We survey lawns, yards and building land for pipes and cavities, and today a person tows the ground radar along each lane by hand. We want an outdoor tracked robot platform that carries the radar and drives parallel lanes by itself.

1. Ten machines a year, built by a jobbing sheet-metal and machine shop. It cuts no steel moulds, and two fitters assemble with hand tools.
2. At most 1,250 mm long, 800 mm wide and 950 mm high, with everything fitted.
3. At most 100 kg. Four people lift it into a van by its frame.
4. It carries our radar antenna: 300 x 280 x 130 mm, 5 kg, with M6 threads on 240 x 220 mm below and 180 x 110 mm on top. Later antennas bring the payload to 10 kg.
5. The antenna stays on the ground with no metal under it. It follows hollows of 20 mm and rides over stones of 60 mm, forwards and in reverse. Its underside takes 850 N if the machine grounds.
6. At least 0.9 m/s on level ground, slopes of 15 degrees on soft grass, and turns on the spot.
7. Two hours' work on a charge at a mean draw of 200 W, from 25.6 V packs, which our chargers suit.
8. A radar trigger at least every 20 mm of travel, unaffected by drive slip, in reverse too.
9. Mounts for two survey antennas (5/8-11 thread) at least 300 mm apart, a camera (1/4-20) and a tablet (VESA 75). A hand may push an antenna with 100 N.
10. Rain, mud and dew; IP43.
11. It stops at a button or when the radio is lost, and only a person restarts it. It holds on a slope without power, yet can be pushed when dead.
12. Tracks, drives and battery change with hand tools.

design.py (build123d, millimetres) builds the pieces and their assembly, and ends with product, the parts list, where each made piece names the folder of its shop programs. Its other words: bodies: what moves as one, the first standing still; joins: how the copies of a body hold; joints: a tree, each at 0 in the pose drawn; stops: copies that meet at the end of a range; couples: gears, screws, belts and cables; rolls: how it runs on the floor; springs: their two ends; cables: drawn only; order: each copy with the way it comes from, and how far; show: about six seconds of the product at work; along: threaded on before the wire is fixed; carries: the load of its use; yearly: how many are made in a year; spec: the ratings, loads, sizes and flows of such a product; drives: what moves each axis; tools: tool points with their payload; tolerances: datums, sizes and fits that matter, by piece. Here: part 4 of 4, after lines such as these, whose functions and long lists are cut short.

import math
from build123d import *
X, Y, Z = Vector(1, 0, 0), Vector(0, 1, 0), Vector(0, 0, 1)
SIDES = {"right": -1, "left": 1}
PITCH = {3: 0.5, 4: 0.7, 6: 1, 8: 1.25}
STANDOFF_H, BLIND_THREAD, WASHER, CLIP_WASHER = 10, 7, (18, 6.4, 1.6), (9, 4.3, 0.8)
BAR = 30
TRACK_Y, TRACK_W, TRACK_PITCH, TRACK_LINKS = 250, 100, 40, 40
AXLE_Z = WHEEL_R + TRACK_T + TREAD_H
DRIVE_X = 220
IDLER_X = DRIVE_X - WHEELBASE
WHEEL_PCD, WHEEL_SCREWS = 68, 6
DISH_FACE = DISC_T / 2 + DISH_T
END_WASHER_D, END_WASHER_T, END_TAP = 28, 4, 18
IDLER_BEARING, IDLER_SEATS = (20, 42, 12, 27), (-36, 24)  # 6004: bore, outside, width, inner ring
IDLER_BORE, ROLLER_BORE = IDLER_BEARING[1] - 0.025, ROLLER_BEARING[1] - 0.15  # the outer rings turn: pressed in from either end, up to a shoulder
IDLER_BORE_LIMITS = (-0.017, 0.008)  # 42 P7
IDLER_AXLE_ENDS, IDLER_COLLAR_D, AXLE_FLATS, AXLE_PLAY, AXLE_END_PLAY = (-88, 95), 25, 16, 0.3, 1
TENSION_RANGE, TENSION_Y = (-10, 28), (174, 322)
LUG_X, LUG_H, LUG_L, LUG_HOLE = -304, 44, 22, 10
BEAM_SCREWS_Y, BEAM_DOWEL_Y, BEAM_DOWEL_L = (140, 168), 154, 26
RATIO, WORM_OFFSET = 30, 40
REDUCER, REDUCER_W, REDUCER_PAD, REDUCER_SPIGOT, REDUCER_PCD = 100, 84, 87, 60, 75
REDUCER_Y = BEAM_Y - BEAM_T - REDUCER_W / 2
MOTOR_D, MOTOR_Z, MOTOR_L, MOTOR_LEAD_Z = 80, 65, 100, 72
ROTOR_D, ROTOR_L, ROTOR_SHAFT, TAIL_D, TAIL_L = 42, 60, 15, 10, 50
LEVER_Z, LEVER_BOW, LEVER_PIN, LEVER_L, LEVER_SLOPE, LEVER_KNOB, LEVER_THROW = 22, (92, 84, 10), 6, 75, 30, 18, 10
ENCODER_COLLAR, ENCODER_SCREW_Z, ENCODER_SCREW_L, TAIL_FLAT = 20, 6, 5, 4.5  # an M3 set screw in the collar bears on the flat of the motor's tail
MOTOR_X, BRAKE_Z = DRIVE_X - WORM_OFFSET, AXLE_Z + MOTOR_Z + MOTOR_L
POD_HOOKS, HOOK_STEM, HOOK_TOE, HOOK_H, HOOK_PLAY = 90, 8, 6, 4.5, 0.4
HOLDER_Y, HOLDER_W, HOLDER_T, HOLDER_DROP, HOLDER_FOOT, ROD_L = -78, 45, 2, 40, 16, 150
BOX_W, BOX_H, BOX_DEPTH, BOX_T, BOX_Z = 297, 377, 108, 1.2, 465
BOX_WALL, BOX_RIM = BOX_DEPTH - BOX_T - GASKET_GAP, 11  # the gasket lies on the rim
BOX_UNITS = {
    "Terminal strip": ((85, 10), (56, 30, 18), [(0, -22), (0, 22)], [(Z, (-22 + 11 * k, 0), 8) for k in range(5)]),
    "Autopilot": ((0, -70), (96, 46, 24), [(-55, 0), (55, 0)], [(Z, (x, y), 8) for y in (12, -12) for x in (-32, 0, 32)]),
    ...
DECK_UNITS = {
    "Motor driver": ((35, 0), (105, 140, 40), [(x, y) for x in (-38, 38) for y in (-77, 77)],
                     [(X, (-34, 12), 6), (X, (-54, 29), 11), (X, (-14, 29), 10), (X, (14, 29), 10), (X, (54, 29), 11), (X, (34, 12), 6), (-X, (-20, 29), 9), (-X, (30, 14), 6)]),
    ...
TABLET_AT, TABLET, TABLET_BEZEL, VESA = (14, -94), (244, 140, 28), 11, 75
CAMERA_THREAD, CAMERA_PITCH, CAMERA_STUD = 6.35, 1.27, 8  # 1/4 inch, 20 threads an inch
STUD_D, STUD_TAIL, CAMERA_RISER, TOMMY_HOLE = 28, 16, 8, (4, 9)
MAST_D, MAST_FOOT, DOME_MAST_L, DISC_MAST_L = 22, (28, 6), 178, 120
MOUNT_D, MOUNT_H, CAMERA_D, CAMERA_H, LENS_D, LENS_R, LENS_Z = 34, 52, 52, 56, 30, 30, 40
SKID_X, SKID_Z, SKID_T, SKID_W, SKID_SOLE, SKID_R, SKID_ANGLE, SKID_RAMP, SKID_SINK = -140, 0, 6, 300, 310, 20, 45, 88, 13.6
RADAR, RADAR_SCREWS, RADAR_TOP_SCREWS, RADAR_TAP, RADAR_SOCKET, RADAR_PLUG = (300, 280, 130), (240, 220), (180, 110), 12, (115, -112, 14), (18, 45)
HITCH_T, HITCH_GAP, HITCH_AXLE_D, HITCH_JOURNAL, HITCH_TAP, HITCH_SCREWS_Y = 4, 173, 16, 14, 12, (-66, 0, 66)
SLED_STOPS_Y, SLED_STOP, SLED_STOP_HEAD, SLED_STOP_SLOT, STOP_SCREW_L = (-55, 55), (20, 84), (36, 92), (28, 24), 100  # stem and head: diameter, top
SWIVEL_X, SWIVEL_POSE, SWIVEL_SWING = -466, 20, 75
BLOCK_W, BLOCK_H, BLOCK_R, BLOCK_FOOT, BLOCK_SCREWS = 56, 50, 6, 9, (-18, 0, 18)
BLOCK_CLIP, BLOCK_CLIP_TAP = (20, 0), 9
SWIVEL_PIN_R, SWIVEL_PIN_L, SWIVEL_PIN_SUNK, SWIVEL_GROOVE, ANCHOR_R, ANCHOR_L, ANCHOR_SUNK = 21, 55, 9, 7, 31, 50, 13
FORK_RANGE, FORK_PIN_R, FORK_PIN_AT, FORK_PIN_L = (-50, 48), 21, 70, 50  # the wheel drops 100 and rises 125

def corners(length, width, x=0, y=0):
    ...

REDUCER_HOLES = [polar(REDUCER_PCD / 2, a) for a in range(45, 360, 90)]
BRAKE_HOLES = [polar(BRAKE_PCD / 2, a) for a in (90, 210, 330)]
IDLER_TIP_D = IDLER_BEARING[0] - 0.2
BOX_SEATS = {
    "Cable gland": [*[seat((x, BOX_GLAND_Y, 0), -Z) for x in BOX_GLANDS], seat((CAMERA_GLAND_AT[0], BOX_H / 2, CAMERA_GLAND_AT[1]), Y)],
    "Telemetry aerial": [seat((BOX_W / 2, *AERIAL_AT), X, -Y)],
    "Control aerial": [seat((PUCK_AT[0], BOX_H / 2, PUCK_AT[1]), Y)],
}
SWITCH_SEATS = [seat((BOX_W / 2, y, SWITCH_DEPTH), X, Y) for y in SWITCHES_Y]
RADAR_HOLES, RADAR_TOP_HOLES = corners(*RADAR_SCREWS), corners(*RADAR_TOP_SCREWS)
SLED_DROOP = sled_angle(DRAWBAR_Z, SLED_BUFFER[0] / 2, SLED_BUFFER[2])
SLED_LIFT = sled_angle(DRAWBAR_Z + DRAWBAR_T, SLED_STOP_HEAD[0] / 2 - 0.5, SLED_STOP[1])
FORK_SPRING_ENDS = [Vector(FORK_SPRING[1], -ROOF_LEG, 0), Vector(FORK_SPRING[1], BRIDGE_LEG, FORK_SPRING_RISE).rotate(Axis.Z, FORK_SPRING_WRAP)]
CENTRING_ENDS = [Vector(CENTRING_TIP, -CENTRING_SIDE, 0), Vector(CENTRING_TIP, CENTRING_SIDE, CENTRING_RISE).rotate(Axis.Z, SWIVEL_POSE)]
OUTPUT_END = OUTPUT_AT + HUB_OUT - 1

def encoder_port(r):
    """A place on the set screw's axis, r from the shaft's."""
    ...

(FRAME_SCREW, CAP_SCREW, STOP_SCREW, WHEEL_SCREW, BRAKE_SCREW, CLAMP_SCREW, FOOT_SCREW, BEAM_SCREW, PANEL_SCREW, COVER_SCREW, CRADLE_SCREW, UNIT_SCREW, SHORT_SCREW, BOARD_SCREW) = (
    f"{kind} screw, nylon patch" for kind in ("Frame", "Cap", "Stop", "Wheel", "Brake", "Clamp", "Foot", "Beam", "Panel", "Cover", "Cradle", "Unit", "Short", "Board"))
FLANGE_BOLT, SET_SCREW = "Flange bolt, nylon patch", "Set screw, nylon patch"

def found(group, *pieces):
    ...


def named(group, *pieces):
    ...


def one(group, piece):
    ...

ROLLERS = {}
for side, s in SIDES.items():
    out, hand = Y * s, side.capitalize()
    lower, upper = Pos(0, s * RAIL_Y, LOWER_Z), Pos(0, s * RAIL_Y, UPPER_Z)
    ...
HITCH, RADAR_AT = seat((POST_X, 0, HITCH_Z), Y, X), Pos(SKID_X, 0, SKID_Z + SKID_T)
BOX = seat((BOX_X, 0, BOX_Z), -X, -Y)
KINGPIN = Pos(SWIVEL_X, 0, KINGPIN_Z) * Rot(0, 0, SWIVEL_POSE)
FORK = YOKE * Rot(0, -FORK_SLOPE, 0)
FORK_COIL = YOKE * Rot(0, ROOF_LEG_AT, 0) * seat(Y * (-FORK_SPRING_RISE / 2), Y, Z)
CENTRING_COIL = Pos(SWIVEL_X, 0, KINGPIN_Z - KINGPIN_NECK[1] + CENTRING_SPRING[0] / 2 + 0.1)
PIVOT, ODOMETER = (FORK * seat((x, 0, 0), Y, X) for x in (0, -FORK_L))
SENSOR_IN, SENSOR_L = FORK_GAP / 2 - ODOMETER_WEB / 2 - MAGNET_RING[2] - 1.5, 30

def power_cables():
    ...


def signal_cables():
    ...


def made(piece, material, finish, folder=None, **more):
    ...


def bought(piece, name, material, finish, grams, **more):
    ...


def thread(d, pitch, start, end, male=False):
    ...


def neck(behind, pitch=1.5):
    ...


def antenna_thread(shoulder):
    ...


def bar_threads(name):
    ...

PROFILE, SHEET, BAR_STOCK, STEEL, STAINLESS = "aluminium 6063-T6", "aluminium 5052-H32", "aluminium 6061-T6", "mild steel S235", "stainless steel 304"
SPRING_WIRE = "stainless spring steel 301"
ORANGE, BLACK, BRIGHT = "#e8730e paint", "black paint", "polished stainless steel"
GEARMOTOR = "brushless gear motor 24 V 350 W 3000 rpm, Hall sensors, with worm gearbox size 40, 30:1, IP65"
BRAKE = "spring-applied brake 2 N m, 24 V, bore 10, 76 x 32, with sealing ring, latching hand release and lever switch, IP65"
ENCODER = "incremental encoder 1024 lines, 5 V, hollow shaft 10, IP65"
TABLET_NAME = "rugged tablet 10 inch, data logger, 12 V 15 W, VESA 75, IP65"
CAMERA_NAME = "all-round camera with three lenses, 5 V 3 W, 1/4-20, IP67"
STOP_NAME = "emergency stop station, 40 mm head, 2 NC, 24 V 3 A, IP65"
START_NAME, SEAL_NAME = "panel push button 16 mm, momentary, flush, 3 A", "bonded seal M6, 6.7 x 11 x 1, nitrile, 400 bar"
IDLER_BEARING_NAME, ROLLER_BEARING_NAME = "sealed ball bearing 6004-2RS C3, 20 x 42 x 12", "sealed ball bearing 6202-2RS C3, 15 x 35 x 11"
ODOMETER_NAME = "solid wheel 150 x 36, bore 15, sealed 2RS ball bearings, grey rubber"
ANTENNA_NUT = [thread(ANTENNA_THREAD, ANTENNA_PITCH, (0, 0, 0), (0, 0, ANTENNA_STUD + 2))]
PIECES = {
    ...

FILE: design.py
    **made("End rail", PROFILE, "aluminium", threads=bar_threads("end rail")),
    **made("Portal bar", PROFILE, "aluminium", threads=bar_threads("portal bar")),
    **made("Tie rail", PROFILE, "aluminium", threads=bar_threads("tie rail")),
    **made("Rear post", PROFILE, "aluminium", threads=bar_threads("rear post")),
    **made("Front post", PROFILE, "aluminium", threads=bar_threads("front post")),
    **made("Portal post", PROFILE, "aluminium", threads=bar_threads("portal post")),
    **made("Right track beam", STEEL, BLACK), **made("Left track beam", STEEL, BLACK),
    **made("Right axle plate", STEEL, "zinc steel"), **made("Left axle plate", STEEL, "zinc steel"),
    **made("Drive wheel dish", SHEET, "aluminium", "wheel_dish"), **made("Idler dish", SHEET, "black anodised", "wheel_dish"),
    **made("Sprocket", "structural steel S355", BLACK), **made("Idler disc", SHEET, BLACK),
    **made("Drive hub", "steel C45", "zinc steel"), **made("End washer", STEEL, "zinc steel"),
    **made("Idler hub", BAR_STOCK, BLACK),
    **made("Idler axle", "stainless steel 303", "stainless steel",
           threads=[thread(8, PITCH[8], (-d / 2, 0, y - TRACK_Y), (d / 2, 0, y - TRACK_Y)) for d, y in zip((IDLER_COLLAR_D, IDLER_TIP_D), TENSION_Y)]),
    **made("Road roller", "acetal (POM)", "black plastic"), **made("Roller axle", "stainless steel 303", "stainless steel"),
    **made("Side cover", "steel DC01", ORANGE), **made("Front cover", "steel DC01", ORANGE),
    **made("Deck", SHEET, BLACK), **made("Pod", STAINLESS, BRIGHT),
    **made("Hood", "ASA", "black plastic"), **made("Hood gasket", "foam", "black foam"), **made("Hood plate", SHEET, "aluminium"),
    **made("Hood clamp", "ASA", "#e8581c plastic"),
    **made("Tablet cradle", SHEET, "dark grey paint"),
    **made("Dome mast", BAR_STOCK, "aluminium", threads=antenna_thread(DOME_MAST_L)), **made("Disc mast", BAR_STOCK, BLACK, threads=antenna_thread(DISC_MAST_L)),
    **made("Camera stud", "stainless steel 303", "stainless steel",
           threads=[thread(8, PITCH[8], Z * 0, Z * -STUD_TAIL, True), thread(CAMERA_THREAD, CAMERA_PITCH, Z * CAMERA_RISER, Z * (CAMERA_RISER + CAMERA_STUD), True)]),
    **made("Battery tray", SHEET, BLACK), **made("Battery pad", "foam", "black foam"), **made("Battery holder", STAINLESS, BRIGHT),
    **made("Pole guard", "ASA", "black plastic"),
    **made("Supply board", "FR4", "green plastic"),
    **made("Control box", STAINLESS, BRIGHT), **made("Box top", STAINLESS, BRIGHT), **made("Box bottom", STAINLESS, BRIGHT),
    **made("Box lid", STAINLESS, BRIGHT), **made("Lid gasket", "foam", "black foam"),
    **made("Box hanger", SHEET, BLACK), **made("Mounting panel", SHEET, "aluminium"),
    **made("Radar skid", "PP", "black plastic"), **made("Drawbar", SHEET, "aluminium"), **made("Hitch bracket", STEEL, "zinc steel"),
    **made("Hitch axle", "stainless steel 303", "stainless steel"), **made("Sled stop", BAR_STOCK, "aluminium"),
    **made("Swivel block", BAR_STOCK, ORANGE, threads=[thread(4, PITCH[4], (*BLOCK_CLIP, BLOCK_H), (*BLOCK_CLIP, BLOCK_H - BLOCK_CLIP_TAP))]),
    **made("Kingpin", BAR_STOCK, "black anodised"), **made("Swivel yoke", BAR_STOCK, ORANGE),
    **made("Centring spring", SPRING_WIRE, "stainless steel"), **made("Fork spring", SPRING_WIRE, "stainless steel"),
    **made("Fork", SHEET, ORANGE), **made("Fork axle", "stainless steel 303", "stainless steel"),

    **bought("Rubber track", "endless rubber track belt 100 x 40 x 40 with steel cords, 40 mm pitch", "rubber", "black rubber", 4200),
    **bought("Reducer case", GEARMOTOR, "aluminium A380", "dark grey paint", 1300,
             threads=[thread(8, PITCH[8], (x, s * REDUCER_W / 2, z), (x, s * (REDUCER_W / 2 - END_TAP), z)) for s in (-1, 1) for x, z in REDUCER_HOLES]),
    **bought("Worm wheel", GEARMOTOR, "steel C45", "bronze", 850, threads=[thread(8, PITCH[8], Z * OUTPUT_END, Z * (OUTPUT_END - END_TAP))]),
    **bought("Worm", GEARMOTOR, "steel C45", "steel", 230),
    **bought("Output bearing inner ring", GEARMOTOR, "bearing steel 100Cr6", "steel", 28),
    **bought("Output bearing outer ring", GEARMOTOR, "bearing steel 100Cr6", "steel", 52),
    **bought("Output seal", GEARMOTOR, "rubber NBR", "black rubber", 12),
    **bought("Motor stator", GEARMOTOR, "electrical steel", "black paint", 1700, threads=[thread(4, PITCH[4], (x, y, MOTOR_L), (x, y, MOTOR_L - 12)) for x, y in BRAKE_HOLES]),
    **bought("Motor rotor", GEARMOTOR, "steel C45", "steel", 680),
    **bought("Brake body", BRAKE, STEEL, "zinc steel", 471), **bought("Brake plate", BRAKE, STEEL, "grey steel", 126), **bought("Brake disc", BRAKE, "aluminium", "dark grey", 53),
    **bought("Brake seal", BRAKE, "rubber NBR", "black rubber", 18), **bought("Brake lever", BRAKE, STEEL, "zinc steel", 95),
    **bought("Lever switch", BRAKE, "PBT-GF30", "black plastic", 0.6),
    **bought("Encoder case", ENCODER, "aluminium", "black paint", 85),
    **bought("Encoder disc", ENCODER, "brass", "brass", 20,
             threads=[thread(3, PITCH[3], encoder_port(ENCODER_COLLAR / 2).position, encoder_port(TAIL_D / 2).position)]),
    **bought("Encoder plug", "rubber blanking plug for a hole of 4 mm, EPDM", "rubber EPDM", "black rubber", 0.13),
    **bought("Drive key", "parallel key DIN6885 A 6 x 6 x 32, steel C45", "steel C45", "bright steel", 8.7),
    **bought("Brake key", "parallel key DIN6885 A 3 x 3 x 10, steel C45", "steel C45", "bright steel", 0.7),
    **bought("Idler shaft circlip", "shaft circlip DIN 471 20 x 1.2, groove 19 x 1.3", "spring steel", "blackened spring steel", 1.3),
    **bought("Shaft circlip", "shaft circlip DIN 471 15 x 1, groove 14.3 x 1.1", "spring steel", "blackened spring steel", 0.7),
    **bought("Gusset", "corner bracket 28 x 28 for profile 30, die-cast", "aluminium A380", "aluminium", 20),
    **bought("Slot nut", "hammer nut for profile 30, slot 8, M6, steel", "mild steel", "zinc steel", 3.2, threads=[thread(6, 1, (0, 0, 1.6), (0, 0, -4.2))]),
    **bought("Clip nut", "hammer nut for profile 30, slot 8, M4, steel", "mild steel", "zinc steel", 3.9, threads=[thread(4, PITCH[4], (0, 0, 1.6), (0, 0, -4.2))]),
    **bought("Blind clinch nut", "self-clinching nut M4 with closed end, hardened stainless", "stainless steel 420", "stainless steel", 1.4,
             threads=[thread(4, PITCH[4], Z * -0.9, Z * BLIND_THREAD)]),
    **bought("Panel standoff", "self-clinching standoff M4 x 10, blind, hardened stainless", "stainless steel 420", "stainless steel", 2.4,
             threads=[thread(4, PITCH[4], Z * STANDOFF_H, Z * (STANDOFF_H - BLIND_THREAD))]),
    **bought(FLANGE_BOLT, "hex flange bolt M6 x 10, class 8.8, zinc plated, DIN 6921", "steel, class 8.8", "zinc steel", 7.1, threads=[thread(6, 1, Z * -2, Z * -10, True)]),
    **bought("Bonded seal ring", SEAL_NAME, "zinc steel", "zinc steel", 0.32), **bought("Bonded seal lip", SEAL_NAME, "rubber NBR", "black rubber", 0.02),
    **bought("Sealing washer", "flat rubber washer 4 x 12 x 2, EPDM", "rubber EPDM", "black rubber", 0.25),
    **bought("Mast seal", "flat rubber washer 24 x 34 x 3, EPDM", "rubber EPDM", "black rubber", 1.6),
    **bought("Sled buffer", "rubber buffer washer 19.5 x 30 x 6, EPDM", "rubber EPDM", "black rubber", 2.8),
    **bought("Clamp sleeve", "aluminium round spacer M6 x 10, plain, outside 12", "aluminium", "aluminium", 2.2),
    **bought("Clamp pad", "flat rubber washer 12 x 18 x 2, EPDM", "rubber EPDM", "black rubber", 0.33),
    **bought("Washer", "large washer ISO 7093 M6, 18 x 1.6, stainless", STAINLESS, "stainless steel", 2.8),
    **bought("Fork stop pin", "grooved pin ISO 8742 6 x 50, centre grooves, stainless", "stainless steel 303", "stainless steel", 11),
    **bought("Cable clip 4 mm", "nylon P-clip 4 mm, 10 wide, M4, black", "PA6", "black plastic", 0.55, flexible=True),
    **bought("Cable clip 6 mm", "nylon P-clip 6 mm, 10 wide, M4, black", "PA6", "black plastic", 0.65, flexible=True),
    **bought("Battery", "LiFePO4 battery pack 25.6 V 20 Ah, with protection board (BMS 60 A), thermistor and charge socket, IP65", "ABS", "black plastic", 5200),
    **bought("Isolator", "battery isolator switch with 40 A circuit breaker, 48 V, IP67", "PBT-GF30", "black plastic", 110),
    **bought("Contactor", "DC contactor 80 A, coil 24 V 6 W", "PBT-GF30", "black plastic", 220),
    **bought("Fuse holder", "sealed two-way blade fuse holder with fuses 7.5 A and 2 A, 32 V, IP67", "PA6", "black plastic", 40),

    **bought("Converter", "DC converter 24 V to 12 V 5 A, filtered, IP67", "aluminium", "aluminium", 150),
    **bought("Motor driver", "two-channel brushless motor driver 24 V, 2 x 20 A, 2 x 40 A peak, with encoder inputs, separate logic supply, stop input, and outputs for contactor and brakes", "aluminium", BLACK, 650),
    **bought("Radar control unit", "ground radar control unit 12 V 20 W", "aluminium", "dark grey paint", 1600),
    **bought("Radar antenna", "shielded ground radar antenna 400 MHz", "ABS", "dark grey plastic", 5000,
             threads=[thread(6, 1, (x, y, z), (x, y, z + way * RADAR_TAP)) for places, z, way in ((RADAR_HOLES, 0, 1), (RADAR_TOP_HOLES, RADAR[2], -1)) for x, y in places]),
    **bought("Radar screw", "nylon countersunk screw M6 x 16", "PA6", "white plastic", 0.7, threads=[thread(6, 1, (0, 0, -3.7), (0, 0, -16), True)]),
    **bought("Tablet", TABLET_NAME, "PC-ABS", "black plastic", 1050, threads=[thread(4, PITCH[4], (x, y, 0), (x, y, 10)) for x, y in corners(VESA, VESA)]),
    **bought("Tablet bezel", TABLET_NAME, "aluminium", "#e4e6ea paint", 60),
    **bought("Terminal strip", "terminal strip, 12 poles, 10 A", "PA6", "grey plastic", 45),
    **bought("Autopilot", "autopilot with inertial unit, on damping pads, 5 V 2.5 W", "aluminium", "dark grey paint", 90),
    **bought("Heading receiver", "dual-band GNSS receiver, moving base rover, 5 V 0.7 W", "aluminium", "blue paint", 60),
    **bought("Position receiver", "dual-band RTK GNSS receiver, 5 V 0.7 W", "aluminium", "blue paint", 60),
    **bought("Telemetry radio", "telemetry and video radio 2.4 GHz, 5 V 2 W, for an outside aerial", "aluminium", "aluminium", 50),
    **bought("Control receiver", "remote control receiver with failsafe, 5 V 0.3 W, for an outside aerial", "ABS", "black plastic", 18),
    **bought("Key switch", "panel key switch 16 mm, 2 positions, 24 V 3 A, IP65", "zinc", "black paint", 30, threads=neck(15, 1)),
    **bought("Start button", START_NAME, STAINLESS, "black paint", 13.7, threads=neck(15, 1)), **bought("Start button cap", START_NAME, STAINLESS, "black paint", 2.3),
    **bought("Switch nut", "switch nut M16 x 1", "brass", "nickel-plated", 2.4, threads=[thread(16, 1, Z * 0, Z * 3)]),
    **bought("Vent plug", "pressure vent M16 x 1.5, IP67", "PA6", "light grey plastic", 5, threads=neck(8)),
    **bought("Control aerial", "stub aerial 2.4 GHz, M16 neck, IP67", "ASA", "white plastic", 25, threads=neck(10)),
    **bought("Telemetry aerial", "rod aerial 2.4 GHz with angled M16 neck, IP67", "ASA", "#f0dc78 plastic", 80, threads=neck(10)),
    **bought("Emergency stop box", STOP_NAME, "PC", "black plastic", 110), **bought("Emergency stop button", STOP_NAME, "PA6", "red plastic", 14),
    **bought("Disc antenna", "survey GNSS antenna 126 mm, 5/8-11, TNC", "ASA", "white plastic", 400, threads=ANTENNA_NUT),
    **bought("Dome antenna", "survey GNSS antenna, oval dome, 5/8-11, TNC", "ASA", "white plastic", 480, threads=ANTENNA_NUT),
    **bought("Camera mount", "ball head 1/4-20", "aluminium", "black paint", 90,
             threads=[thread(CAMERA_THREAD, CAMERA_PITCH, Z * 0, Z * (CAMERA_STUD + 2)), thread(CAMERA_THREAD, CAMERA_PITCH, Z * MOUNT_H, Z * (MOUNT_H + 6), True)]),
    **bought("Camera", CAMERA_NAME, "aluminium", "black paint", 220, threads=[thread(CAMERA_THREAD, CAMERA_PITCH, Z * 0, Z * 8)]),
    **bought("Camera lens", CAMERA_NAME, "PC", "white plastic", 8),
    **bought("Cable strap", "hook-and-loop cable strap 16 mm", "fabric", "black fabric", 3),
    **bought("Swivel bush", "flanged plain bush 15 x 17 x 12, flange 23, plastic", "acetal (POM)", "grey plastic", 1.2),
    **bought("Measuring wheel centre", ODOMETER_NAME, "PA6", "dark grey plastic", 200), **bought("Measuring wheel tread", ODOMETER_NAME, "rubber", "grey rubber", 270),
    **bought("Magnet ring", "multipole ring magnet 74 x 58 x 3, 48 poles", "ferrite", "dark grey", 18),
    **bought("Odometer sensor", "two-channel Hall sensor M8 x 1, 5 V, IP67", STAINLESS, "stainless steel", 12, threads=[thread(8, 1, Z * 0, Z * SENSOR_L, True)]),
    **bought("Cable gland", "brass cable gland M16 x 1.5, cable 5 to 9 mm, IP68", "brass", "nickel-plated", 26, threads=neck(6)),
    **bought("Lock nut", "gland lock nut M16 x 1.5", "brass", "nickel-plated", 2, threads=[thread(16, 1.5, Z * 0, Z * 2.8)]),
    **bought("Grommet", "push-in membrane grommet for several cables, EPDM, hole 20, panel 3 mm", "rubber EPDM", "black rubber", 2.2),
    **bought("Idler bearing inner ring", IDLER_BEARING_NAME, "bearing steel 100Cr6", "steel", 21),
    **bought("Idler bearing outer ring", IDLER_BEARING_NAME, "bearing steel 100Cr6", "steel", 48),
    **bought("Roller bearing inner ring", ROLLER_BEARING_NAME, "bearing steel 100Cr6", "steel", 13),
    **bought("Roller bearing outer ring", ROLLER_BEARING_NAME, "bearing steel 100Cr6", "steel", 32),
    **{piece: {"bought": name, "finish": "stainless steel"} for piece, name in {
        FRAME_SCREW: "ISO4762 M8x40", CAP_SCREW: "ISO4762 M8x20", WHEEL_SCREW: "ISO4762 M6x25", BRAKE_SCREW: "ISO4762 M4x45", SET_SCREW: f"ISO4026 M3x{ENCODER_SCREW_L}",
        FOOT_SCREW: "ISO7380 M6x16", BEAM_SCREW: "ISO7380 M6x12", PANEL_SCREW: "ISO7380 M6x10", COVER_SCREW: "ISO7380 M6x8",
        CRADLE_SCREW: "ISO7380 M4x14", UNIT_SCREW: "ISO7380 M4x10", SHORT_SCREW: "ISO7380 M4x8", BOARD_SCREW: "ISO7380 M3x6",
        "Tension screw": "ISO4017 M8x80", "Tension nut": "ISO7040 M8", "Battery rod": f"ROD M6x{ROD_L}", "Rod nut": "ISO4032 M6", "Holder nut": "ISO7040 M6",
        "Sensor nut": "ISO4035 M8x1", "Clip washer": "ISO7089 M4",
        "Clinch nut": "CLINCH M4", "Board standoff": "STANDOFF M3x10", "Swivel stop pin": f"ISO2338 6x{SWIVEL_PIN_L}",
        "Anchor pin": f"ISO2338 6x{ANCHOR_L}", "Beam dowel": f"ISO2338 6x{BEAM_DOWEL_L}", STOP_SCREW: f"ISO4762 M6x{STOP_SCREW_L}", CLAMP_SCREW: "ISO7380 M6x20"}.items()},
}


def joined(kind, host, *copies):
    return [[copy, host, kind] for copy in copies]


def hinge(name, at, axis, on="frame", **more):
    return {"name": name, "type": "hinge", "on": on, "moves": name, "at": tuple(at), "axis": tuple(axis), **more}


def fit(group, *pieces, way=1, travel=40, only=slice(None)):
    """Steps that bring these copies from way: a direction, or 1 or -1 along each copy's own z."""
    steps = {}
    for name, at in found(group, *pieces)[only]:
        side = way if isinstance(way, Vector) else at.z_axis.direction * way
        steps.setdefault(tuple(round(v, 4) + 0.0 for v in side), []).append(name)
    return [{"put": names, "from": side, "travel": travel} for side, names in steps.items()]


def bring(group, way, travel):
    return [{"put": [f"@{group}"], "from": tuple(way), "travel": travel}]


def aside(group, first, *steps):
    return [{"group": group, "steps": [{"put": first}, *steps]}]


def hammer(group, nut="Slot nut"):
    """Slot nuts drop into their slots and turn a quarter."""
    return [{"put": [name], "turn": {"at": tuple(at.position), "axis": tuple(at.z_axis.direction), "angle": 90}, "from": tuple(at.z_axis.direction), "travel": 8}
            for name, at in found(group, nut)]


def screwed(group, piece, way, screw=PANEL_SCREW):
    return [*hammer(group), *fit(group, piece, way=way, travel=60), *fit(group, screw, travel=30)]


def inside(group, *pieces):
    """Nuts that come in through the mouth of the box, past its rim."""
    return [{"put": [name], "path": [tuple(at.z_axis.direction * 35), (0, 0, -BOX_RIM), (-BOX_DEPTH, 0, 0)]} for name, at in found(group, *pieces)]


def clip_steps(group):
    return fit(group, "Cable clip 4 mm", "Cable clip 6 mm", travel=15) + fit(group, "Clip washer", travel=15) + fit(group, UNIT_SCREW, travel=20)


def bearing_steps(group, shaft, kind, out):
    """Each bearing is pressed in from its own end."""
    pairs = zip(named(shaft, f"{kind} bearing inner ring"), named(group, f"{kind} bearing outer ring"))
    return [{"put": list(pair), "from": tuple(way), "travel": 25} for pair, way in zip(pairs, (-out, out))]


def stack_steps(group, disc, dish, out):
    return [*fit(group, dish, way=out, travel=95, only=slice(1)), *fit(group, disc, travel=60), *fit(group, dish, way=out, travel=60, only=slice(1, 2)), *fit(group, WHEEL_SCREW)]


MOVING = ["swivel", "fork", "measuring wheel", "sled", "start button", *ROLLERS]
JOINS, JOINTS, COUPLES, STOPS, DRIVES, RUNNING_GEAR, TRACKS = [], [], [], [], [], [], []
for side, s in SIDES.items():
    out, sprocket, rotor, idler, axle, gearmotor = Y * s, *(f"{side} {part}" for part in ("sprocket", "rotor", "idler", "idler axle", "gearmotor"))
    track, beam, tension = one(f"{side} track", "Rubber track"), one("beams", f"{side.capitalize()} track beam"), f"{side} tension"
    screws, lever = [f"{side} {which} tension screw" for which in ("inner", "outer")], f"{side} brake lever"
    MOVING += [sprocket, rotor, idler, axle, lever, *screws]
    JOINTS += [
        hinge(sprocket, (DRIVE_X, s * TRACK_Y, AXLE_Z), Y),
        hinge(rotor, (MOTOR_X, s * REDUCER_Y, AXLE_Z + MOTOR_Z), Z),
        hinge(lever, (MOTOR_X, s * REDUCER_Y, BRAKE_Z + LEVER_Z), Y, range=(0, LEVER_THROW), holds_by=[one(lever, "Brake lever"), one(gearmotor, "Brake body")]),
        {"name": tension, "type": "slide", "on": "frame", "moves": axle, "at": (IDLER_X, s * TRACK_Y, AXLE_Z), "axis": tuple(X), "range": TENSION_RANGE},
        hinge(idler, (IDLER_X, s * TRACK_Y, AXLE_Z), Y, axle),
        *[hinge(screw, (LUG_X, s * y, AXLE_Z), -X) for screw, y in zip(screws, TENSION_Y)],
    ]
    COUPLES += [
        {"follows": rotor, "drive": sprocket, "ratio": RATIO, "between": [one(rotor, "Worm"), one(sprocket, "Worm wheel")], "unit": True},
        {"follows": idler, "drive": sprocket, "between": [named(idler, "Idler dish")[1], one(sprocket, "Sprocket")], "belt": track},
        # A spanner turns the screws, and they drive the slide, not the other way round
        *[{"follows": screw, "drive": tension, "ratio": 360 / PITCH[8], "between": [one(screw, "Tension screw"), one(axle, "Idler axle")]} for screw in screws],
    ]
    STOPS += [{"joint": tension, "at": end, "between": [one(axle, "Idler axle"), beam]} for end in TENSION_RANGE]
    DRIVES += [{"joint": sprocket, "by": [one(gearmotor, "Motor stator"), one(rotor, "Motor rotor")], "rated": 23, "peak": 45, "speed": 600, "brake": True}]
    JOINS += [*joined("press", one(idler, "Idler hub"), *named(idler, "Idler bearing outer ring")), *joined("snap", one(axle, "Idler axle"), one(axle, "Idler shaft circlip")),
              *joined("press", one(gearmotor, "Encoder case"), one(gearmotor, "Encoder plug"))]
    RUNNING_GEAR += [
        *aside(gearmotor, [*named(gearmotor, "Reducer case", "Output bearing outer ring", "Output seal", "Motor stator"), *named(sprocket, "Worm wheel", "Output bearing inner ring"),
                           *named(rotor, "Worm", "Motor rotor")], *fit(rotor, "Brake key", travel=10),
               {"put": [*named(gearmotor, "Brake body", "Brake plate", "Brake seal", "Lever switch"), one(rotor, "Brake disc"), one(lever, "Brake lever")], "from": tuple(Z), "travel": 60},
               {"put": [one(gearmotor, "Encoder case"), one(rotor, "Encoder disc")], "from": tuple(Z), "travel": 30}, *fit(gearmotor, BRAKE_SCREW, travel=50),
               *fit(rotor, SET_SCREW), *fit(gearmotor, "Encoder plug", travel=25)),
        {"put": [f"@{gearmotor}"], "path": [tuple(-out * 78), (0, 0, -310)]},  # from below: with the sled off, it is changed with deck and hood in place
        *fit(gearmotor, CAP_SCREW), *fit(sprocket, "Drive key", travel=10),
        *aside(sprocket, named(sprocket, "Drive hub"), *stack_steps(sprocket, "Sprocket", "Drive wheel dish", out)), *bring(sprocket, out, 70),
        *fit(sprocket, "End washer"), *fit(sprocket, CAP_SCREW),
        *aside(idler, named(idler, "Idler hub"), *bearing_steps(idler, axle, "Idler", out), *stack_steps(idler, "Idler disc", "Idler dish", out),
               *fit(axle, "Idler axle", way=-1, travel=150), *fit(axle, "Idler shaft circlip", travel=70)), *bring(idler, out, 50),
    ]
    # To change a track, side cover, axle plate and lower rail of that side come off.
    TRACKS += [{"put": [track], "in_place": "wound"}]  # it is endless: flexed over the wheels with the idler slid forward, and walked on by the sprocket
for roller, (side, at) in ROLLERS.items():
    axle, out = f"{roller} axle", Y * SIDES[side]
    JOINTS += [hinge(roller, at.position, Y)]
    COUPLES += [{"follows": roller, "drive": f"{side} sprocket", "between": [one(roller, "Road roller"), named(f"{side} sprocket", "Drive wheel dish")[1]], "belt": one(f"{side} track", "Rubber track")}]
    JOINS += [*joined("press", one(roller, "Road roller"), *named(roller, "Roller bearing outer ring")), *joined("snap", one(axle, "Roller axle"), one(axle, "Shaft circlip"))]
    RUNNING_GEAR += [*aside(roller, named(roller, "Road roller"), *bearing_steps(roller, axle, "Roller", out), *fit(axle, "Roller axle", way=-1, travel=100), *fit(axle, "Shaft circlip", travel=12)),
                     *bring(roller, out, 20), *fit(axle, "End washer"), *fit(axle, CAP_SCREW)]

FORK_AXIS = PIVOT.z_axis.direction
SWIVEL_RANGE = (-SWIVEL_SWING - SWIVEL_POSE, SWIVEL_SWING - SWIVEL_POSE)
JOINTS += [
    hinge("swivel", KINGPIN.position, Z, range=SWIVEL_RANGE),
    hinge("fork", PIVOT.position, FORK_AXIS, "swivel", range=FORK_RANGE, holds_by="load"),  # it drops into hollows, and when a clod lifts the rover's tail
    hinge("sled", HITCH.position, Y, range=(SLED_DROOP, SLED_LIFT), holds_by="load"),  # its weight keeps the sole on the ground, in hollows too
    {"name": "start button", "type": "slide", "on": "frame", "moves": "start button", "at": tuple((BOX * SWITCH_SEATS[1]).position), "axis": tuple(Y), "range": (0, 2.5)},
    hinge("measuring wheel", ODOMETER.position, FORK_AXIS, "fork"),
]
STOPS += [*[{"joint": "swivel", "at": end, "between": ["Swivel stop pin-1", "Swivel block-1"]} for end in SWIVEL_RANGE],
          *[{"joint": "fork", "at": end, "between": ["Fork stop pin-1", "Fork-1"]} for end in FORK_RANGE],
          {"joint": "sled", "at": SLED_DROOP, "between": ["Drawbar-1", "Sled buffer-1"]}, {"joint": "sled", "at": SLED_LIFT, "between": ["Drawbar-1", "Sled stop-1"]}]
SPRINGS = [{"copy": copy, "from": [fixed, tuple((coil * Pos(ends[0])).position)], "to": [moved, tuple((coil * Pos(ends[1])).position)], **more}
           for copy, coil, ends, fixed, moved, more in (("Fork spring-1", FORK_COIL, FORK_SPRING_ENDS, "swivel", "fork", {}),
                                                        ("Centring spring-1", CENTRING_COIL, CENTRING_ENDS, "frame", "swivel", {"window": True}))]
# Clinch nuts and standoffs hold by the sheet that flows into their grooves, which are not drawn
JOINS += [
    *joined("press", "Deck-1", *named("deck", "Clinch nut", "Board standoff")),
    *joined("press", "Hood plate-1", *named("hood", "Clinch nut")),
    *joined("weld", "Control box-1", "Box top-1", "Box bottom-1"), *joined("press", "Box top-1", *named("box top")),
    *joined("press", "Control box-1", *named("box", "Blind clinch nut", "Panel standoff")), *joined("press", "Mounting panel-1", *named("panel", "Clinch nut")),
    *joined("glue", "Box lid-1", "Lid gasket-1"), *joined("glue", "Hood-1", "Hood gasket-1"), *joined("tie", "Portal post-1", "Cable strap-1"),
    *[join for rail in ("rear rail", "front rail") for join in joined("press", one(rail, "End rail"), *named(rail, "Beam dowel"))],
    *joined("press", "Swivel block-1", *named("block", "Swivel bush", "Anchor pin")), *joined("press", "Swivel yoke-1", *named("swivel", "Swivel bush", "Swivel stop pin", "Fork stop pin")),
    *joined("snap", "Kingpin-1", one("swivel", "Shaft circlip")),
    *joined("glue", "Measuring wheel centre-1", "Magnet ring-1"),  # with an elastic adhesive, as nylon swells and ferrite doesn't
]

ORDER = [
    {"put": named("rear rail", "End rail")}, *fit("rear rail", "Beam dowel"), *hammer("beams"), *fit("beams", "Right track beam", "Left track beam", way=X), *fit("beams", BEAM_SCREW),
    *fit("tie", "Tie rail", way=Z, travel=80), *fit("tie", CAP_SCREW),
    *aside("front rail", named("front rail", "End rail"), *fit("front rail", "Beam dowel"), *hammer("front rail")), *bring("front rail", X, 40), *fit("front rail", BEAM_SCREW),
    *RUNNING_GEAR, *TRACKS,
    *fit("right lower rail", way=-Y), *fit("left lower rail", way=Y), *fit("posts", way=Z, travel=150), *fit("lower frame", travel=50),
    *screwed("right plate", "Right axle plate", -Y, BEAM_SCREW), *screwed("left plate", "Left axle plate", Y, BEAM_SCREW),
    *[step for screw in MOVING if screw.endswith("screw") for step in (*fit(screw, "Tension nut", way=-Z, travel=140), *fit(screw, "Tension screw", travel=85))],
    *screwed("hitch", "Hitch bracket", -Z, BEAM_SCREW), *hammer("sled stops"), *fit("sled stops", "Sled buffer"),
    *aside("drawbar", named("sled", "Drawbar"), *fit("hitch axle", "Hitch axle", travel=HITCH_GAP + 10), *fit("sled", "Swivel bush", travel=20)),
    {"put": ["@drawbar"], "path": [(-2 * BAR, 0, 0), (0, 0, 200)]}, *fit("hitch axle", BEAM_SCREW), *fit("sled stops", "Sled stop", travel=STOP_SCREW_L), *fit("sled stops", STOP_SCREW, travel=STOP_SCREW_L + 10),
    *aside("radar", named("sled", "Radar skid"), *fit("sled", "Radar antenna", travel=130), *fit("sled", "Radar screw")), *bring("radar", -Z, 200), *fit("sled", BEAM_SCREW),
    *hammer("rear clip", "Clip nut"), *clip_steps("rear clip"),
    *aside("upper frame", named("deck rails"), *fit("right upper rail", way=-Y), *fit("left upper rail", way=Y), *fit("portal", way=Z), *fit("portal bar", way=Z, travel=130),
           *fit("upper frame", travel=50, only=slice(2, 7)), *fit("upper frame", travel=50, only=slice(9, 14)), *screwed("gussets", "Gusset", X + Z),
           *screwed("portal gusset", "Gusset", Z - Y), *hammer("clips", "Clip nut"), *clip_steps("clips")),
    *bring("upper frame", Z, 60), *fit("upper frame", travel=50, only=slice(2)), *fit("upper frame", travel=50, only=slice(7, 9)),
    *aside("deck", named("deck", "Deck"), *fit("deck", "Clinch nut", travel=10), *fit("deck", "Board standoff", way=-1, travel=15), *fit("deck", "Grommet", "Cable gland", travel=15),
           *fit("deck", "Lock nut", travel=15)),
    *hammer("deck"), *hammer("rods"), {"put": ["@deck"], "path": [(0, 0, 20), (200, 0, 0), (0, 0, 60)]}, *fit("deck", PANEL_SCREW),
    *fit("deck units", *DECK_UNITS, "Supply board", travel=70), *fit("deck units", UNIT_SCREW, BOARD_SCREW, travel=70),
    *[{"put": [pod], "path": [(s * (HOOK_TOE + HOOK_PLAY), 0, 0), (0, 0, 75)]} for pod, s in zip(named("pods", "Pod"), SIDES.values())], *fit("pods", SHORT_SCREW, travel=70),
    *fit("battery", "Battery tray"), *fit("battery", SHORT_SCREW), *fit("battery", "Battery pad"), *fit("rods", "Battery rod"), *fit("rods", "Rod nut", travel=150),
    *fit("rods", "Pole guard", travel=150),
    *screwed("hanger", "Box hanger", -X),
    *aside("panel", named("panel", "Mounting panel"), *fit("panel", "Clinch nut", travel=10), *fit("panel", *BOX_UNITS), *fit("panel", SHORT_SCREW)),
    *aside("box", named("box", "Control box"), *fit("box", "Box top", way=Z), *fit("box", "Box bottom", way=-Z),
           *inside("box top", "Blind clinch nut"), *inside("box", "Blind clinch nut"), *fit("box", "Panel standoff", way=-1, travel=15), *bring("panel", -X, 110), *fit("box", SHORT_SCREW),
           *fit("box", *BOX_SEATS, "Key switch"), {"put": ["Start button-1", "Start button cap-1"], "from": tuple(-Y), "travel": 40},
           *inside("box", "Lock nut", "Switch nut")),
    *hammer("box feet"), *bring("box", -X, 140), *fit("box feet", "Bonded seal ring", "Bonded seal lip", travel=110), *fit("box feet", FLANGE_BOLT, travel=120), *fit("hanger", SHORT_SCREW),
    *aside("lid", named("lid", "Box lid"), *fit("lid", "Lid gasket", way=-1), *fit("lid", "Vent plug"), *fit("lid", "Lock nut")), *bring("lid", -X, 40), *fit("lid", SHORT_SCREW),
    *hammer("stop"), *fit("stop", "Emergency stop box", "Emergency stop button"), *fit("stop", PANEL_SCREW, travel=80),
    *aside("tablet", named("tablet", "Tablet cradle"), *fit("tablet", "Tablet", "Tablet bezel"), *fit("tablet", UNIT_SCREW, travel=60)),
    *aside("hood plate", named("hood", "Hood plate"), *fit("hood", "Clinch nut", travel=10)),
    *aside("hood", named("hood", "Hood"), *fit("hood", "Hood gasket", way=-1), *fit("hood", "Cable gland"), *fit("hood", "Lock nut"), *bring("hood plate", -Z, 100),
           *fit("hood", "Sealing washer", "Mast seal"), *bring("tablet", Z, 40), *fit("hood", CRADLE_SCREW, travel=90), *fit("hood", "Dome mast"), *fit("hood", CAP_SCREW, travel=100), *fit("hood", "Dome antenna")),
    *bring("hood", Z, 100), *hammer("clamps"), *fit("clamps", "Hood clamp", travel=60), *fit("clamps", "Clamp sleeve"), *fit("clamps", "Clamp pad"),
    *fit("clamps", "Washer"), *fit("clamps", CLAMP_SCREW),
    *fit("mast heads", "Disc mast", "Camera stud"), *fit("mast heads", FRAME_SCREW, travel=50), *fit("mast heads", "Disc antenna", "Camera mount"), *fit("mast heads", "Camera", "Camera lens", way=Z),
    {"put": ["Cable strap-1"], "in_place": "tied"},
    *aside("measuring wheel", named("measuring wheel", "Measuring wheel centre", "Measuring wheel tread"), *fit("measuring wheel", "Magnet ring"), *fit("fork", "Fork axle", travel=50, only=slice(1, 2))),
    *aside("kingpin", named("swivel", "Kingpin"), *fit("swivel", "Centring spring", way=-Z, travel=50)),
    *aside("swivel", named("swivel", "Swivel yoke"), *fit("swivel", "Swivel stop pin"), *bring("kingpin", Z, 70), *fit("swivel", CAP_SCREW, travel=60),
           *fit("swivel", "Fork spring", way=-Z, travel=50), *fit("swivel", "Swivel bush", travel=20), *fit("fork", "Fork axle", travel=55, only=slice(1)),
           *fit("fork", "Fork", way=-FORK.z_axis.direction, travel=80),
           *fit("fork", PANEL_SCREW, only=slice(2)), *fit("swivel", "Fork stop pin", travel=60), *bring("measuring wheel", -FORK.x_axis.direction, 110), *fit("fork", PANEL_SCREW, only=slice(2, 4)),
           *fit("fork", "Sensor nut", way=FORK.z_axis.direction, travel=90, only=slice(1)), *fit("fork", "Odometer sensor"), *fit("fork", "Sensor nut", travel=25, only=slice(1, 2))),
    *aside("block", named("block", "Swivel block"), *fit("block", "Swivel bush", "Anchor pin", travel=20), *bring("swivel", -Z, 100), *fit("swivel", "Shaft circlip", travel=12)),
    *hammer("block"), *bring("block", -X, 60), *fit("block", FOOT_SCREW), *clip_steps("block clip"),
    *screwed("right cover", "Side cover", -Y, COVER_SCREW), *screwed("left cover", "Side cover", Y, COVER_SCREW), *screwed("front cover", "Front cover", X, COVER_SCREW),
    *fit("battery", "Battery", travel=170), *fit("battery", "Battery holder", travel=50), *fit("battery", "Holder nut", travel=50),
]

IDLER_BORES = [(IDLER_BORE / 2, 0, z + IDLER_BEARING[2] / 2) for z in IDLER_SEATS]

product = {
    "name": "Self-driving ground-radar rover, outdoor tracked robot",
    "yearly": 10,
    "pieces": PIECES,
    "bodies": {"frame": named("rear rail", "End rail"), **{body: named(body) for body in MOVING}},
    "joins": JOINS,
    "joints": JOINTS,
    "couples": COUPLES,
    "stops": STOPS,
    "springs": SPRINGS,
    "drives": DRIVES,
    "tolerances": {"Idler hub": {"general": "ISO 2768-mK", "datums": [(WHEEL_PCD / 2, 0, -DISH_FACE), IDLER_BORES[0]],
                                 "features": [{"at": at, "size": IDLER_BORE_LIMITS} for at in IDLER_BORES]}},
    "rolls": {"along": tuple(X), "wheels": [["measuring wheel", "Measuring wheel tread-1"]]},
    "tools": [{"on": "Radar antenna-1", "at": (SKID_X, 0, SKID_Z + SKID_T), "payload_kg": 10}],  # the skid's rating, which includes the antenna that is drawn
    # Rails
    #   25.6 V, 40 A: battery -> isolator with breaker -> contactor -> motor driver, 6 mm2; each channel gives a motor 18 A rated, 36 A peak.
    #                 The driver is set to draw 55 A at most, under the 60 A at which the battery cuts out.
    #   25.6 V, 7.5 A: the contactor's live stud -> fuse holder beside it -> supply board, 1 mm2.
    #   25.6 V, 3 A:  supply board, fuse F1 -> 5 V converter, the motor driver's logic and the stop loop.
    #   25.6 V, 3 A:  supply board, fuse F2 -> converter -> 12 V, 3 A -> radar control unit -> radar antenna, tablet, odometer sensor.
    #   5 V, 2 A:     supply board -> harness of six cores -> terminal strip -> autopilot -> both GNSS receivers and antennas, both radios, camera.
    # Stop loop: supply board -> both lever switches, through the brake cables -> harness -> key switch and emergency stop, all in series -> relay K1, which the start button pulls in and which then holds itself.
    #   K1 feeds the contactor coil (0.25 A), both brakes (0.62 A each), the precharge and the driver's stop input, so a stop cuts the drives in two ways.
    #   K1's coil returns through the autopilot's transistor: after a stop, a lost radio link or a reboot, only the start button closes it again.
    # Precharge: K1 -> 150 ohms -> fuse 2 A -> the contactor's switched stud. The driver closes the contactor once its capacitors stand within 1.3 V of the
    #   battery, so that 33 A flow at most, and refuses to start if they are already charged after a stop (a welded contact).
    # Brakes: the driver lifts them by an output of its own once it holds torque, and lets them fall at a halt or on any fault. Each has a hand release.
    # Each motor cable has three phases and the Hall sensors; the encoders go to the driver, which the autopilot commands.
    # A cable of several cores is drawn as one line; but for those of motor driver and radar, it ends at its socket without the plug
    "cables": [*power_cables(), *signal_cables()],
    "order": ORDER,
    "carries": [{"on": ["Radar skid-1"], "newtons": 100}],
    "show": [{"move": {"roll": 640, "right sprocket": 360, "left sprocket": 360, "swivel": -SWIVEL_POSE}, "seconds": 1.5, "steady": True},
             {"move": {"roll": 800, "right sprocket": 450, "left sprocket": 450, "sled": 6}, "seconds": 0.4, "steady": True},
             {"move": {"roll": 1120, "right sprocket": 630, "left sprocket": 630, "sled": 0, "fork": 25}, "seconds": 0.7, "steady": True},
             {"move": {"roll": 1280, "right sprocket": 720, "left sprocket": 720, "fork": 0}, "seconds": 0.4, "steady": True},
             {"move": {"roll": 960, "right sprocket": 540, "left sprocket": 540}, "seconds": 1},
             {"move": {"right sprocket": 360, "left sprocket": 720, "swivel": -2 * SWIVEL_POSE}, "seconds": 1.2},
             {"move": {"roll": 1280, "right sprocket": 540, "left sprocket": 900, "swivel": -SWIVEL_POSE}, "seconds": 1}],
    "spec": {"grams": 80000, "volts": 25.6, "watts": 200, "run_hours": 2, "ip": 43, "use": "vehicle, outdoor",
             "mates": [["Camera stud-1", "1/4-20"], ["Tablet cradle-1", "VESA 75"]],
             # The track's pull at peak torque, the whole weight on one roller or on the skid, a kerb under the measuring wheel, a hand on the mast
             "loads": [{"joint": "right sprocket", "newton_metres": 45}, {"on": "Idler hub-1", "newtons": 1400, "way": tuple(X)},
                       {"on": "Road roller-1", "newtons": 850, "way": tuple(Z)}, {"on": "Measuring wheel tread-1", "newtons": 220, "way": tuple(X)},
                       {"on": "Radar skid-1", "newtons": 850, "way": tuple(Z), "at": (SKID_X, 0, SKID_Z)}, {"on": "Dome antenna-1", "newtons": 100, "way": tuple(X)}]},
}
